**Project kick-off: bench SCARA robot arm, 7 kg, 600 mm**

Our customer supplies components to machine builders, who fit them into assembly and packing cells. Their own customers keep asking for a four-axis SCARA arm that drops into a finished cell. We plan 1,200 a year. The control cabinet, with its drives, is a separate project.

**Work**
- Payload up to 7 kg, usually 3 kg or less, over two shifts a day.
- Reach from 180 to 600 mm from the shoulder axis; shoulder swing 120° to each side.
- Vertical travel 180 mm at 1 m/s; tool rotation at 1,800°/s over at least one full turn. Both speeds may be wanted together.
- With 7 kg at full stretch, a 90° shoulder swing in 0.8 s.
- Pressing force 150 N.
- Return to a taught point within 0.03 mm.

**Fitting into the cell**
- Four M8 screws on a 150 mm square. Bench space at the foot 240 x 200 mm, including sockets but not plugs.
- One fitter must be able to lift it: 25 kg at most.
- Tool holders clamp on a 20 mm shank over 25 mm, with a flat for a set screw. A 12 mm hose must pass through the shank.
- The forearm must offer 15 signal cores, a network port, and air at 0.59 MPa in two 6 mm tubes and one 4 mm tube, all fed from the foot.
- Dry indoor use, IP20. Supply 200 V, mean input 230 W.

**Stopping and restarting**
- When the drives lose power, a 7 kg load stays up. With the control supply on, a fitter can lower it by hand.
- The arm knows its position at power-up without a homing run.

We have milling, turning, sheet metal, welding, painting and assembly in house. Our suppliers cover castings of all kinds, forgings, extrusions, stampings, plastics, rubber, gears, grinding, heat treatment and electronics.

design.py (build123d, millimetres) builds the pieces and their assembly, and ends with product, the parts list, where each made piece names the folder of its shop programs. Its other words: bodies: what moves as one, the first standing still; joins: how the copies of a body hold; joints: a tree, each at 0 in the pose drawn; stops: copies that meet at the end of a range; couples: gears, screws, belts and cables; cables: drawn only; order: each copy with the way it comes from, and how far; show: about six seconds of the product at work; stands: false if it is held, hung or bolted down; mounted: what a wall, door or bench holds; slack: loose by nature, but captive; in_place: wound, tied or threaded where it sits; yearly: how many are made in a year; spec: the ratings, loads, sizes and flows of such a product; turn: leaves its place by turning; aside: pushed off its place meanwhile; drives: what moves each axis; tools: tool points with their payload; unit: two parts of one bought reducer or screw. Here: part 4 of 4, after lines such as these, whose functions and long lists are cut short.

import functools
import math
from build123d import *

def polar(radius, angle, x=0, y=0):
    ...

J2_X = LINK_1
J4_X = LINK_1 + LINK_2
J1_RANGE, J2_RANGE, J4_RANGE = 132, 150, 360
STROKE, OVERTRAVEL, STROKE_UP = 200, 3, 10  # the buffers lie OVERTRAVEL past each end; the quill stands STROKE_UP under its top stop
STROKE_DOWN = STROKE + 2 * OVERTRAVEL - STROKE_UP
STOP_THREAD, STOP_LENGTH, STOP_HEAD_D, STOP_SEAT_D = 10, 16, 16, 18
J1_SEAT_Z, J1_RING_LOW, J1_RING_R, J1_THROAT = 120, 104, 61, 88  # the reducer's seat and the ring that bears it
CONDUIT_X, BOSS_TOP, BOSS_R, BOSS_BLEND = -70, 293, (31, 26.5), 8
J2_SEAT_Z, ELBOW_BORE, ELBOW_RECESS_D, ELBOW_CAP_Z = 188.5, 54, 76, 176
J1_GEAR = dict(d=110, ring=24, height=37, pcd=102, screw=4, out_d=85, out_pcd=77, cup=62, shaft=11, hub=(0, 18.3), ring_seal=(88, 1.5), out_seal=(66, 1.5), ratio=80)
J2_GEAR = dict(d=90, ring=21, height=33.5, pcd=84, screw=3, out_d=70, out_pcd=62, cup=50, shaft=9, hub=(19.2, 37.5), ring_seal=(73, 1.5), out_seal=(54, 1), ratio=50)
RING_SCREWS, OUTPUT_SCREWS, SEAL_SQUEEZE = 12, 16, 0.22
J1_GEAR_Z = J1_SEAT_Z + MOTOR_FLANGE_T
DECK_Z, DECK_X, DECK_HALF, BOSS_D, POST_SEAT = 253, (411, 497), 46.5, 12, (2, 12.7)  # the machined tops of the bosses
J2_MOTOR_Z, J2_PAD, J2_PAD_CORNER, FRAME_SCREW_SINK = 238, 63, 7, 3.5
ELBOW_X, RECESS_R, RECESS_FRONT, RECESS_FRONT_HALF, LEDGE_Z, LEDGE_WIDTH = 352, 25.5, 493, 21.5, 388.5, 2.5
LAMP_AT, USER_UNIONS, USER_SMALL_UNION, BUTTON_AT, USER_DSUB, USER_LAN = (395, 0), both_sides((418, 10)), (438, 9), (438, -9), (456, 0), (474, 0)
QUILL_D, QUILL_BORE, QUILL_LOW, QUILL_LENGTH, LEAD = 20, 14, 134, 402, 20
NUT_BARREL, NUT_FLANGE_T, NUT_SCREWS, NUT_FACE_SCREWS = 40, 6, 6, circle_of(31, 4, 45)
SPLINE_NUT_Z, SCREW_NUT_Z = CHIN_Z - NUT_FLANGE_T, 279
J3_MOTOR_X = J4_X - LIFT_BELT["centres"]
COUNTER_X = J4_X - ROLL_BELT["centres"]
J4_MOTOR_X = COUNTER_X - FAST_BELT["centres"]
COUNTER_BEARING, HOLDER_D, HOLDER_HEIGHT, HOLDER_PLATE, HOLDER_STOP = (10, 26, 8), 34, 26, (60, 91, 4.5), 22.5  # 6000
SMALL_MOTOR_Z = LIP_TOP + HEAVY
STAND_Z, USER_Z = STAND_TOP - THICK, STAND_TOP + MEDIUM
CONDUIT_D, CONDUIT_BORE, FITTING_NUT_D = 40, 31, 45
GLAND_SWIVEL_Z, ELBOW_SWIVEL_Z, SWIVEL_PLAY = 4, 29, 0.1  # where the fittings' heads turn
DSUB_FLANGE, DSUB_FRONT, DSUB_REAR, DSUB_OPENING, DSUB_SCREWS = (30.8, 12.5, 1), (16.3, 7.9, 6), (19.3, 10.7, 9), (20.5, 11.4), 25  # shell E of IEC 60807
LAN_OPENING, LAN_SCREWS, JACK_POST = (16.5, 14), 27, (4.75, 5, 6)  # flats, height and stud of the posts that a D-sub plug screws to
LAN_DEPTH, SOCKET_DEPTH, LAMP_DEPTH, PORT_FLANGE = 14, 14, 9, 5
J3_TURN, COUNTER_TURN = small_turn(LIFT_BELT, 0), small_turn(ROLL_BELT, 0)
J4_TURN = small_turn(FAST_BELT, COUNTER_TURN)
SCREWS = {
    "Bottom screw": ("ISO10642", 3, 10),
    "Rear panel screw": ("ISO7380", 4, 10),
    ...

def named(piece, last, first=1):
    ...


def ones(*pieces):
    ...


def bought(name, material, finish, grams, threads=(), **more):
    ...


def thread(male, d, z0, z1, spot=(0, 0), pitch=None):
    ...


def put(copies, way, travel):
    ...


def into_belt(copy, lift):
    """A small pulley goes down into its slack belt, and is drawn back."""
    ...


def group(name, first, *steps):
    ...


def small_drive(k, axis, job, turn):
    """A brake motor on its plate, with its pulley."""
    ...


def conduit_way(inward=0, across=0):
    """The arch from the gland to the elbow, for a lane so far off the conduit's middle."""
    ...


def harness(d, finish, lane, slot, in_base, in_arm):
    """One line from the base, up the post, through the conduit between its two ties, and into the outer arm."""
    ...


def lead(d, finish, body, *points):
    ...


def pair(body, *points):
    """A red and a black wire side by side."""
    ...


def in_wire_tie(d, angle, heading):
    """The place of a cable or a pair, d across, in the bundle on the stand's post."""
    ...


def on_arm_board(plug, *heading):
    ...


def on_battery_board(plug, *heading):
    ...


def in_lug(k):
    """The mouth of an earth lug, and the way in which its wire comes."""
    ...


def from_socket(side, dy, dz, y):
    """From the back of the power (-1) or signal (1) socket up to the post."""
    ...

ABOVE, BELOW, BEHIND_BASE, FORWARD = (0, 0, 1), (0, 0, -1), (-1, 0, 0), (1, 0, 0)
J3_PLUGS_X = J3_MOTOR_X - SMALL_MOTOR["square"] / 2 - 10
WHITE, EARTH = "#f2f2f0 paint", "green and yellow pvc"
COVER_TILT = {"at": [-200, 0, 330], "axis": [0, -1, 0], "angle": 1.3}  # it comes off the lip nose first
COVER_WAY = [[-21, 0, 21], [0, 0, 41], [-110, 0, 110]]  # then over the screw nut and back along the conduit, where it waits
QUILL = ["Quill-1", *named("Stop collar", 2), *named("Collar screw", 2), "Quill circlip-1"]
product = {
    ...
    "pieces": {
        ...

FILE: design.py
        "D-sub socket": bought("D-sub panel connector, shell E, 15 pins, high density, 30 V 1 A", "steel and PBT", "nickel", 8),
        "Jack post": bought("D-sub jack post, 4-40 UNC inside, stud M3 x 6", "brass", "nickel", 0.9, [thread(True, 3, -0.5, -JACK_POST[2])]),
        "Network socket": bought("RJ45 panel connector, CAT5e", "PBT-GF30", "black plastic", 8, [thread(False, 3, 0, -PORT_FLANGE, (side * LAN_SCREWS / 2, 0)) for side in (-1, 1)]),
        "Cell holder": bought("battery holder 1 x AA, 58 x 17 x 15, leads", "PP", "black plastic", 6),
        "Lithium cell": bought("primary cell ER14505, size AA, 3.6 V 2.4 Ah, not rechargeable", "steel", "#5a3d8a plastic", 18),
        **{job: {"bought": f"{standard} M{size}x{length}", **({"finish": "zinc steel"} if size == STOP_THREAD else {})} for job, (standard, size, length) in SCREWS.items()},
    },
    "bodies": {
        "base": ["Base-1"],
        "J1 rotor": ones("J1 rotor", "J1 key", "J1 wave generator", "Shaft washer", "Shaft screw"),
        "inner arm": [
            *ones("Inner arm", "J1 circular spline", "J1 output seal", "Stop screw", "Shoulder bumper", "Shoulder stub", "Top bearing inner", "J2 flexspline", "J2 ring seal", "Elbow cap", "Elbow cap seal"),
            *named("J1 output screw", OUTPUT_SCREWS), *named("J2 ring screw", RING_SCREWS), *named("Elbow cap screw", 4),
        ],
        "J2 rotor": [*ones("J2 rotor", "J2 key", "J2 wave generator"), "Shaft washer-2", "Shaft screw-2"],
        "outer arm": [
            *ones("Outer arm frame", "Outer arm cover", "Lower nut cover", "J2 circular spline", "J2 output seal", "J2 motor", "J2 encoder", "J3 motor", "J3 encoder", "J4 motor", "J4 encoder"),
            *ones("Elbow stop", "Elbow stop screw", "Spline nut ring", "Screw nut ring", "Nut plate", "Countershaft holder", "Lift belt", "Roll belt", "Fast belt", "Arm board"),
            *ones("Stand plate", "User panel", "Elbow foot", "Arm tie post", "Wire tie", "Lamp", "Lamp lens", "Lamp nut", "Brake button", "Button nut", "Small air union", "Small union nut", "D-sub socket", "Network socket"),
            *named("J2 output screw", OUTPUT_SCREWS), *named("J2 motor screw", 4), *named("Arm board post", 2), *named("Board screw", 6, 5), *named("Dowel", 3, 2), "Conduit nut-2",
            "Earth lug-2", "Spring washer-2", "Earth screw-2", "Harness tie-2", *named("Jack post", 2), *named("Cover screw", 4),
            *named("Spline nut screw", NUT_SCREWS), *named("Screw nut screw", NUT_SCREWS), *named("Nut plate screw", 4), *named("Counter bearing outer", 2),
            *named("Motor plate", 2), *named("Slot washer", 12), *named("Deck screw", 4), *named("Motor plate screw", 8), *named("Small motor screw", 4),
            *named("Bowl screw", 2), *named("Stand post", 4), *named("Stand screw", 5), *named("User panel screw", 4), *named("Air union", 2), *named("Union nut", 2), *named("User port screw", 2),
        ],
        "J3 rotor": [*ones("J3 rotor", "Lift motor pulley"), *named("Lift set screw", 2)],
        "screw nut": [*ones("Screw nut", "Lift nut pulley"), "Buffer-2", *named("Lift pulley screw", 4)],
        "J4 rotor": [*ones("J4 rotor", "Roll motor pulley"), *named("Roll set screw", 2)],
        "countershaft": [*ones("Countershaft", "Roll pinion", "Bearing spacer", "Counter pulley"), *named("Counter key", 2), *named("Counter bearing inner", 2), "Shaft washer-3", "Shaft screw-3"],
        "spline nut": [*ones("Spline nut", "Roll nut pulley", "Buffer"), *named("Roll pulley screw", 4)],
        "quill": QUILL,
        "gland head": ["Gland head-1"],
        "elbow head": ["Conduit elbow-1"],
    },
    "joins": [
        ["Top bearing outer-1", "Shoulder bracket-1", "press"],
        *[[ring, "Countershaft holder-1", "press"] for ring in named("Counter bearing outer", 2)],
        ["Shoulder stub-1", "Inner arm-1", "press"],
        ["Shoulder bumper-1", "Stop screw-1", "press"],
        ["Elbow stop-1", "Elbow stop screw-1", "press"],
        ["Dowel-1", "Base-1", "press"],
        *[[sleeve, "Bracket cap-1", "press"] for sleeve in named("Cap sleeve", 4)],
        *[[dowel, "Outer arm frame-1", "press"] for dowel in named("Dowel", 3, 2)],
        *[[clinch, "Rear panel-1", "press"] for clinch in named("Clinch nut", 4) + named("Earth stud", 2)],
        *[[clinch, "Battery hatch-1", "press"] for clinch in named("Clinch nut", 6, 5)],
        *[[collar, "Quill-1", "clamp"] for collar in named("Stop collar", 2)],
        ["Lithium cell-1", "Cell holder-1", "snap"],
        ["Quill circlip-1", "Quill-1", "snap"],
        ["Buffer-1", "Spline nut-1", "glue"],
        ["Buffer-2", "Screw nut-1", "glue"],
        ["Harness tie-1", "Bracket tie post-1", "tie"],
        ["Harness tie-2", "Arm tie post-1", "tie"],
        ["Wire tie-1", "Stand post-4", "tie"],
    ],
    "joints": [
        {"name": "J1", "type": "hinge", "on": "base", "moves": "inner arm", "at": [0, 0, J1_GEAR_Z + 12], "axis": [0, 0, 1], "range": [-J1_RANGE, J1_RANGE]},
        {"name": "J2", "type": "hinge", "on": "inner arm", "moves": "outer arm", "at": [J2_X, 0, J2_SEAT_Z + 12], "axis": [0, 0, 1], "range": [-J2_RANGE, J2_RANGE]},
        {"name": "J4", "type": "hinge", "on": "outer arm", "moves": "spline nut", "at": [J4_X, 0, SPLINE_NUT_Z + 12], "axis": [0, 0, 1], "range": [-J4_RANGE, J4_RANGE]},
        {"name": "J3", "type": "slide", "on": "spline nut", "moves": "quill", "at": [J4_X, 0, SPLINE_NUT_Z + 12], "axis": [0, 0, 1], "range": [-STROKE_DOWN, STROKE_UP]},  # buffer to buffer; the controller keeps to STROKE
        *[
            {"name": body, "type": "hinge", "on": on, "moves": body, "at": [x, 0, z], "axis": [0, 0, 1]}
            for body, on, x, z in (
                ("J1 rotor", "base", 0, J1_SEAT_Z), ("J2 rotor", "outer arm", J2_X, J2_MOTOR_Z), ("J3 rotor", "outer arm", J3_MOTOR_X, SMALL_MOTOR_Z), ("J4 rotor", "outer arm", J4_MOTOR_X, SMALL_MOTOR_Z),
                ("screw nut", "outer arm", J4_X, SCREW_NUT_Z + 12), ("countershaft", "outer arm", COUNTER_X, DECK_Z + HOLDER_HEIGHT / 2),
            )
        ],
        {"name": "gland head", "type": "hinge", "on": "base", "moves": "gland head", "at": [CONDUIT_X, 0, BOSS_TOP + GLAND_SWIVEL_Z], "axis": [0, 0, 1], "slack": True},  # both turn after the conduit
        {"name": "elbow head", "type": "hinge", "on": "outer arm", "moves": "elbow head", "at": [ELBOW_X, 0, USER_Z + ELBOW_SWIVEL_Z], "axis": [0, 0, 1], "slack": True},
    ],
    "stops": [
        {"joint": "J3", "at": STROKE_UP, "between": ["Stop collar-1", "Buffer-1"]},
        {"joint": "J3", "at": -STROKE_DOWN, "between": ["Stop collar-2", "Buffer-2"]},
    ],
    "couples": [
        {"follows": "J1 rotor", "drive": "J1", "ratio": J1_GEAR["ratio"] + 1, "between": ["J1 wave generator-1", "J1 circular spline-1"], "unit": True},
        {"follows": "J2 rotor", "drive": "J2", "ratio": J2_GEAR["ratio"], "between": ["J2 wave generator-1", "J2 circular spline-1"], "unit": True},
        {"follows": "screw nut", "drive": "J3", "ratio": -360 / LEAD, "between": ["Screw nut-1", "Quill-1"], "unit": True},  # it also turns once with each turn of J4
        {"follows": "J3 rotor", "drive": "screw nut", "between": ["Lift motor pulley-1", "Lift nut pulley-1"], "belt": "Lift belt-1"},
        {"follows": "countershaft", "drive": "J4", "between": ["Roll pinion-1", "Roll nut pulley-1"], "belt": "Roll belt-1"},
        {"follows": "J4 rotor", "drive": "countershaft", "between": ["Roll motor pulley-1", "Counter pulley-1"], "belt": "Fast belt-1"},
    ],
    "drives": [
        {"joint": "J1", "by": ones("J1 motor", "J1 rotor"), "rated": 63, "peak": 137, "speed": 420},
        {"joint": "J2", "by": ones("J2 motor", "J2 rotor"), "rated": 24, "peak": 56, "speed": 720},
        {"joint": "J3", "by": ones("J3 motor", "J3 rotor"), "rated": 150, "peak": 440, "speed": 1150, "brake": True, "with": "J4"},
        {"joint": "J4", "by": ones("J4 motor", "J4 rotor"), "rated": 3.4, "peak": 10, "speed": 2000, "brake": True},
    ],
    "tools": [{"on": "Quill-1", "at": [J4_X, 0, QUILL_LOW], "payload_kg": 7}],
    # Rails, all from the cabinet, which holds the four drives and the two-channel stop circuit that cuts them, shorts the windings and drops the brakes:
    #   200 V three-phase, one drive each, through the power socket, four cores of 0.75 mm2 with earth: J1 2.4 A (7.2 peak), J2 1.5 A (4.5), J3 and J4 1.1 A (3.3)
    #   5 V 0.2 A and a serial pair to each of the four encoders, through the signal socket
    #   24 V 1 A through the signal socket to the arm board: output of the brakes in the J3 and J4 motors (0.51 A), lamp output (0.02 A), and a steady line for the release button
    #   earth, 1.5 mm2, from the power socket to a stud on the rear panel, from a second stud to a screw in the base, and by a pole of its own to a screw in the outer arm frame
    #   3.6 V 0.2 mA from the cell, through the battery board, to the back of the signal socket, where it joins the four encoder cables
    #   user lines, from the rear panel to the user panel: 15 cores of 30 V 1 A, CAT5e, and air at 0.59 MPa in two 6 mm tubes and one of 4 mm
    "cables": [
        {"d": CONDUIT_D, "finish": "#2b2b2b plastic", "through": conduit_way()},  # conduit
        # The leads that stay in the base lie in service loops, so that rear panel, hatch and bottom plate come off while they are plugged
        lead(6, "orange rubber", "base", (-115.5, -24, 34, 1, 0, 0), (-101, -28, 38), (-89, -42, 58), (-84, -37, 78), (-77, -20, 85), (-66, 5, 67), (-40, 6, 53, 1, 0, 0)),  # J1 motor
        lead(5, "green rubber", "base", (-115.5, 24, 32, 1, 0, 0), (-89, 36, 27), (-73, 50, 38), (-63, 47, 51), (-58, 30, 58), (-57, -1, 39), (-40, -8, 32, 1, 0, 0)),  # J1 encoder
        harness(6, "orange rubber", (11.6, 0), (-109, -1), from_socket(-1, 4, 4, -3), [(330, 4, 338), (323, 34, 320), (319, 36, 294, *BELOW)]),  # J2 motor
        harness(5, "green rubber", (8.9, 7.5), (-109, 9.5), from_socket(1, -4, 4, 9.5), [(333, 11, 339), (333, 35, 316, 0, 0.5, -1)]),  # J2 encoder
        harness(6, "orange rubber", (8.9, -7.5), (-109, -7), from_socket(-1, -3, 5, -7), [(349, -23, 323), (394, -28, 332), (407, -28, 332), (J3_PLUGS_X, 0, 314, *FORWARD)]),  # J3 motor
        harness(5, "green rubber", (2, 3.5), (-109, 4.5), from_socket(1, 2, 6, 4.5), [(351, 15, 324), (381, 28, 322), (438, 8, 347), (J3_PLUGS_X, 0, 364, *FORWARD)]),  # J3 encoder
        harness(6, "orange rubber", (2, -11.4), (-109.5, -13), from_socket(-1, 2, -4, -13), [(351, -12, 326), (J4_MOTOR_X - 6, -25, 314, *FORWARD)]),  # J4 motor
        harness(5, "green rubber", (2, -3.5), (-110, 14.5), from_socket(1, -3, -4, 15), [(346, -15, 324), (368, -23, 328), (J4_MOTOR_X - 5, -25, 364, 1, 0.2, 1)]),  # J4 encoder
        harness(4.5, "grey rubber", (2, 11.4), (-115.5, 17.5), from_socket(1, 6, 1, 17), [(354, 22, 327), (394, 38, 327), (457, 42, 357), (481, 43, 355), in_wire_tie(4.5, 90, BELOW), (497, 38, 326), (519, 31, 321), on_arm_board("harness", 0.3, -0.2, -1)]),  # 24 V to the arm board
        harness(2.5, EARTH, (6, 0), (-112.6, 7), from_socket(-1, 7.5, -3, 7), [(334, -10, 332), (338, -39, 312), in_lug(1)]),  # earth of the outer arm
        lead(2.5, EARTH, "base", (-115.5, -26.5, 41, *FORWARD), (-106, -23, 51), in_lug(2)),  # power socket to the first stud
        lead(2.5, EARTH, "base", in_lug(3)[:3] + FORWARD, (-95, -28, 73), (-82, -27, 59), (-97, -47, 15), (-84, -42, 6), in_lug(0)),  # second stud to the base
        harness(6, "grey rubber", (-5.8, 10), (-115.5, 11), [(-120.5, 18, 86, *FORWARD), (-102, 15, 104, *ABOVE)], [(356, 16, 332), (385, 38, 332), (441, 15, 352), (*USER_DSUB, USER_Z - DSUB_REAR[2], *ABOVE)]),  # user signals
        harness(6, "blue rubber", (-5.8, -10), (-115.5, -16.5), [(-114, -17, 86, *FORWARD), (-96, -17, 104, *ABOVE)], [(355, -17, 333), (384, -40, 334), (435, -41, 340), (*USER_LAN, USER_Z + PORT_FLANGE - LAN_DEPTH, *ABOVE)]),  # network
        harness(6, "blue plastic", (-10.9, 4), (-115.5, 4), [(-119.5, 27, 68, *FORWARD), (-94, 16, 83)], [(357, 9, 331), (367, 19, 325), (385, 31, 334), (*USER_UNIONS[1], 380, *ABOVE)]),  # air 1
        harness(6, "grey plastic", (-10.9, -4), (-115.5, -3), [(-119.5, 9, 68, *FORWARD), (-97, 5, 90)], [(360, -11, 328), (399, -45, 320), (423, -38, 333), (*USER_UNIONS[0], 380, *ABOVE)]),  # air 2
        harness(4, "blue plastic", (-4, 0), (-115.5, -9.5), [(-119.5, -7, 68, *FORWARD), (-102, -8, 86, *ABOVE)], [(358, 13, 322), (389, 29, 319), (424, 19, 344), (*USER_SMALL_UNION, 380, *ABOVE)]),  # air 3
        *pair("outer arm", on_arm_board("lift", *ABOVE), (553, 19, 324), (517, 25, 327), in_wire_tie(3, 240, ABOVE), (496, 30, 360), (J3_PLUGS_X + 5, 4, 342, 0, -1, 0)),  # arm board to the J3 brake
        *pair("outer arm", on_arm_board("roll", *ABOVE), (537, 32, 321), (511, 32, 317), in_wire_tie(3, 180, ABOVE), (488, 38, 355), (435, 5, 342), (J4_MOTOR_X + 4, -25, 342, -1, 0, 0)),  # arm board to the J4 brake
        *pair("outer arm", on_arm_board("lamp", *ABOVE), (528, 25, 324), (503, 42, 327), in_wire_tie(3, 0, ABOVE), (486, 44, 357), (420, 23, 373), (LAMP_AT[0], 4, USER_Z - LAMP_DEPTH, -0.3, -0.7, 0.5)),  # arm board to lamp
        *pair("outer arm", on_arm_board("button", *ABOVE), (536, 12, 330), (524, 31, 328), in_wire_tie(3, 300, ABOVE), (489, 40, 361), (445, -2, 361), (*BUTTON_AT, 377.5, *ABOVE)),  # arm board to button
        *pair("base", (-118, 29, 113.5, 0.5, 1, -0.3), (-69, 33, 101), (-51, 36, 96), (-32, 45, 71), (-67, 38, 37), on_battery_board("cell", 0, -0.3, -1)),  # cell to battery board
        *pair("base", on_battery_board("encoders", *ABOVE), (-82, -4, 41), (-76, 6, 49), (-76, 21, 46), (-86, 28, 35), (-115.5, 18.5, 28, -1, 0, 0)),  # battery board to signal socket
    ],
    "order": [
        {"put": ["Base-1"]},
        *[put(copy, BELOW, 40) for copy in ones("Earth lug", "Spring washer", "Earth screw")],
        group(
            "J1 drive", "Motor flange-1",
            put("J1 motor seal-1", BELOW, 15),
            put(ones("J1 motor", "J1 encoder", "J1 rotor"), BELOW, 50),
            put(named("J1 motor screw", 4), BELOW, 110),
            put("J1 key-1", (1, 0, 0), 20),
            put("J1 ring seal-1", ABOVE, 30),
            put(ones("J1 flexspline", "J1 circular spline", "J1 wave generator"), ABOVE, 40),
            put(named("Flange screw", 3), BELOW, 115),
            put("Shaft washer-1", ABOVE, 30),
            put("Shaft screw-1", ABOVE, 40),
        ),
        put("@J1 drive", ABOVE, 160),
        put(named("J1 ring screw", RING_SCREWS), ABOVE, 60),
        put(named("Stop screw", 3, 2), ABOVE, 30),
        put("Dowel-1", ABOVE, 20),
        put("J1 output seal-1", ABOVE, 20),
        group("inner arm", "Inner arm-1", put("Shoulder stub-1", BELOW, 75), put("Stop screw-1", BELOW, 25), put("Shoulder bumper-1", BELOW, 15)),
        put("@inner arm", ABOVE, 30),
        put(named("J1 output screw", OUTPUT_SCREWS), ABOVE, 70),
        group("bracket", "Shoulder bracket-1", put(ones("Top bearing outer", "Top bearing inner"), BELOW, 80), put("Bracket tie post-1", ABOVE, 25)),
        put("@bracket", ABOVE, 90),
        put(named("Bracket screw", 3), ABOVE, 110),
        put("J2 ring seal-1", ABOVE, 40),
        put(ones("J2 flexspline", "J2 circular spline", "J2 wave generator"), ABOVE, 40),
        put(named("J2 ring screw", RING_SCREWS), ABOVE, 50),
        put("J2 output seal-1", ABOVE, 20),
        group(
            "frame", "Outer arm frame-1",
            put(named("Dowel", 3, 2), ABOVE, 20),
            put("Elbow stop screw-1", BELOW, 30),
            put("Elbow stop-1", BELOW, 15),
            *[put(f"{piece}-2", ABOVE, 50) for piece in ("Earth lug", "Spring washer", "Earth screw")],
            put(ones("Spline nut ring", "Spline nut"), BELOW, 50),
            put(named("Spline nut screw", NUT_SCREWS), BELOW, 45),
        ),
        put("@frame", ABOVE, 50),
        put(named("J2 output screw", OUTPUT_SCREWS), ABOVE, 70),
        group("J2 motor", ones("J2 motor", "J2 encoder", "J2 rotor"), put("J2 key-1", (1, 0, 0), 20)),
        put("@J2 motor", ABOVE, 80),
        put(named("J2 motor screw", 4), ABOVE, 100),
        put("Shaft washer-2", BELOW, 50),
        put("Shaft screw-2", BELOW, 55),
        group("elbow cap", "Elbow cap-1", put("Elbow cap seal-1", ABOVE, 15)),
        put("@elbow cap", BELOW, 30),
        put(named("Elbow cap screw", 4), BELOW, 30),
        put("Roll nut pulley-1", ABOVE, 50),
        put(named("Roll pulley screw", 4), ABOVE, 40),
        put("Roll belt-1", ABOVE, 50),
        group("pinion", "Countershaft-1", put("Counter key-1", (*polar(1, COUNTER_TURN), 0), 15), put("Roll pinion-1", ABOVE, 65)),
        group(
            "countershaft", "Countershaft holder-1",
            put(ones("Counter bearing outer", "Counter bearing inner"), BELOW, 20),
            put("Bearing spacer-1", ABOVE, 25),
            put(["Counter bearing outer-2", "Counter bearing inner-2"], ABOVE, 20),
            put("@pinion", BELOW, 45),
            put("Counter key-2", (*polar(1, COUNTER_TURN), 0), 25),
            put("Counter pulley-1", ABOVE, 40),
            put("Shaft washer-3", ABOVE, 20),
            put("Shaft screw-3", ABOVE, 25),
        ),
        into_belt("@countershaft", 60),
        put(named("Slot washer", 4), ABOVE, 40),
        put(named("Deck screw", 4), ABOVE, 50),
        put("Fast belt-1", ABOVE, 50),
        group(
            "quill", ones("Quill", "Screw nut", "Screw nut ring"),
            put("Nut plate-1", BELOW, 160),
            put(named("Screw nut screw", NUT_SCREWS), ABOVE, 60),
            put("Lift nut pulley-1", BELOW, 145),
            put(named("Lift pulley screw", 4), BELOW, 150),
            put("Lift belt-1", BELOW, 145),  # looped over the pulley in the open, and carried by its lower flange
        ),
        put("@quill", ABOVE, 170),
        put(named("Nut plate screw", 4), ABOVE, 30),
        small_drive(1, "J3", "Lift", J3_TURN),
        into_belt("@J3 drive", 60),
        small_drive(2, "J4", "Roll", J4_TURN),
        into_belt("@J4 drive", 60),
        put(named("Slot washer", 12, 5), ABOVE, 40),
        put(named("Motor plate screw", 8), ABOVE, 110),
        put(named("Arm board post", 2), ABOVE, 30),
        put("Arm board-1", ABOVE, 30),
        put(named("Board screw", 6, 5), ABOVE, 30),
        put("Lower nut cover-1", BELOW, 90),
        put(named("Bowl screw", 2), BELOW, 40),
        put("Buffer-1", BELOW, 60),
        put("Buffer-2", ABOVE, 220),
        put("Stop collar-1", BELOW, 50),
        put("Stop collar-2", ABOVE, 20),
        put("Quill circlip-1", ABOVE, 10),
        put(named("Collar screw", 2), (0, -1, 0), 30),
        put(named("Stand post", 4), ABOVE, 130),
        group("stand", "Stand plate-1", put("Arm tie post-1", BELOW, 10), put("Stand screw-5", ABOVE, 20)),
        put("@stand", ABOVE, 50),
        put(named("Stand screw", 4), ABOVE, 20),
        group(
            "user panel", "User panel-1",
            put(ones("D-sub socket", "Network socket"), ABOVE, 20),
            put(named("Jack post", 2), ABOVE, 20),
            put(named("User port screw", 2), BELOW, 20),
            put([*named("Air union", 2), "Small air union-1", "Brake button-1"], ABOVE, 20),
            put(ones("Lamp", "Lamp lens"), ABOVE, 20),
            put(ones("Elbow foot", "Conduit elbow"), ABOVE, 20),
            put([*named("Union nut", 2), "Small union nut-1", "Button nut-1", "Lamp nut-1", "Conduit nut-2"], BELOW, 20),
        ),
        put("@user panel", ABOVE, 50),
        put(named("User panel screw", 4), ABOVE, 50),
        *[{"put": [tie], "in_place": "tied"} for tie in ("Harness tie-2", "Wire tie-1", "Harness tie-1")],  # once the harness is drawn in and plugged
        {"put": ["Outer arm cover-1"], "turn": COVER_TILT, "path": COVER_WAY, "aside": {copy: [0, 0, -STROKE_DOWN] for copy in QUILL}},
        put(named("Cover screw", 4), ABOVE, 40),
        group("cap", "Bracket cap-1", put(named("Cap sleeve", 4), ABOVE, 20), put(ones("Conduit gland", "Gland head"), ABOVE, 20), put("Conduit nut-1", BELOW, 45)),
        put("@cap", ABOVE, 40),
        put(named("Cap screw", 4), ABOVE, 30),
        group(
            "rear panel", "Rear panel-1",
            put([*named("Clinch nut", 4), "Network socket-2"], FORWARD, 20),
            put([*named("Rear port screw", 2), *named("Earth stud", 2), "D-sub socket-2", *named("Air union", 4, 3), "Small air union-2", "Power socket-1", "Signal socket-1"], BEHIND_BASE, 25),
            put(named("Jack post", 4, 3), BEHIND_BASE, 20),
            put([*named("Union nut", 4, 3), "Small union nut-2", *named("Socket nut", 2)], FORWARD, 20),
            *[put(copies, FORWARD, 20) for copies in (named("Serrated washer", 2), named("Earth lug", 4, 3), named("Spring washer", 4, 3), named("Earth nut", 2))],
        ),
        put("@rear panel", BEHIND_BASE, 30),
        put(named("Panel lock washer", 6), BEHIND_BASE, 20),
        put(named("Rear panel screw", 6), BEHIND_BASE, 20),
        group("hatch", "Battery hatch-1", put(named("Clinch nut", 6, 5), FORWARD, 10), put("Cell holder-1", FORWARD, 20), put(named("Cell holder screw", 2), FORWARD, 25), put("Lithium cell-1", FORWARD, 20)),
        put("@hatch", BEHIND_BASE, 40),
        put(named("Hatch lock washer", 4), BEHIND_BASE, 20),
        put(named("Hatch screw", 4), BEHIND_BASE, 20),
        group("bottom", "Bottom plate-1", put(named("Board post", 4), ABOVE, 15), put("Battery board-1", ABOVE, 15), put(named("Board screw", 4), ABOVE, 15)),
        put("@bottom", BELOW, 30),
        put(named("Bottom screw", 6), BELOW, 20),
    ],
    "show": [
        {"move": {"J1": -70, "J2": 60, "gland head": -45, "elbow head": -54}, "seconds": 1},
        {"move": {"J3": -110}, "seconds": 0.5},
        {"move": {"J3": 0}, "seconds": 0.5},
        {"move": {"J1": 65, "J2": -75, "J4": 180, "gland head": 42, "elbow head": 68}, "seconds": 1.6},
        {"move": {"J3": -110}, "seconds": 0.5},
        {"move": {"J4": -180}, "seconds": 0.6},
        {"move": {"J3": 0}, "seconds": 0.5},
        {"move": {"J1": 0, "J2": 0, "J4": 0, "gland head": 0, "elbow head": 0}, "seconds": 1},
    ],
    "stands": False,
    "mounted": ["Base-1"],
    "spec": {
        "grams": 20000, "volts": 200, "watts": 230, "ip": 20, "mates": [["Base-1", "holes 150"]],
        "loads": [{"on": "Quill-1", "newtons": 150, "way": [0, 0, 1], "at": [J4_X, 0, QUILL_LOW]}],  # the pressing force
    },
}
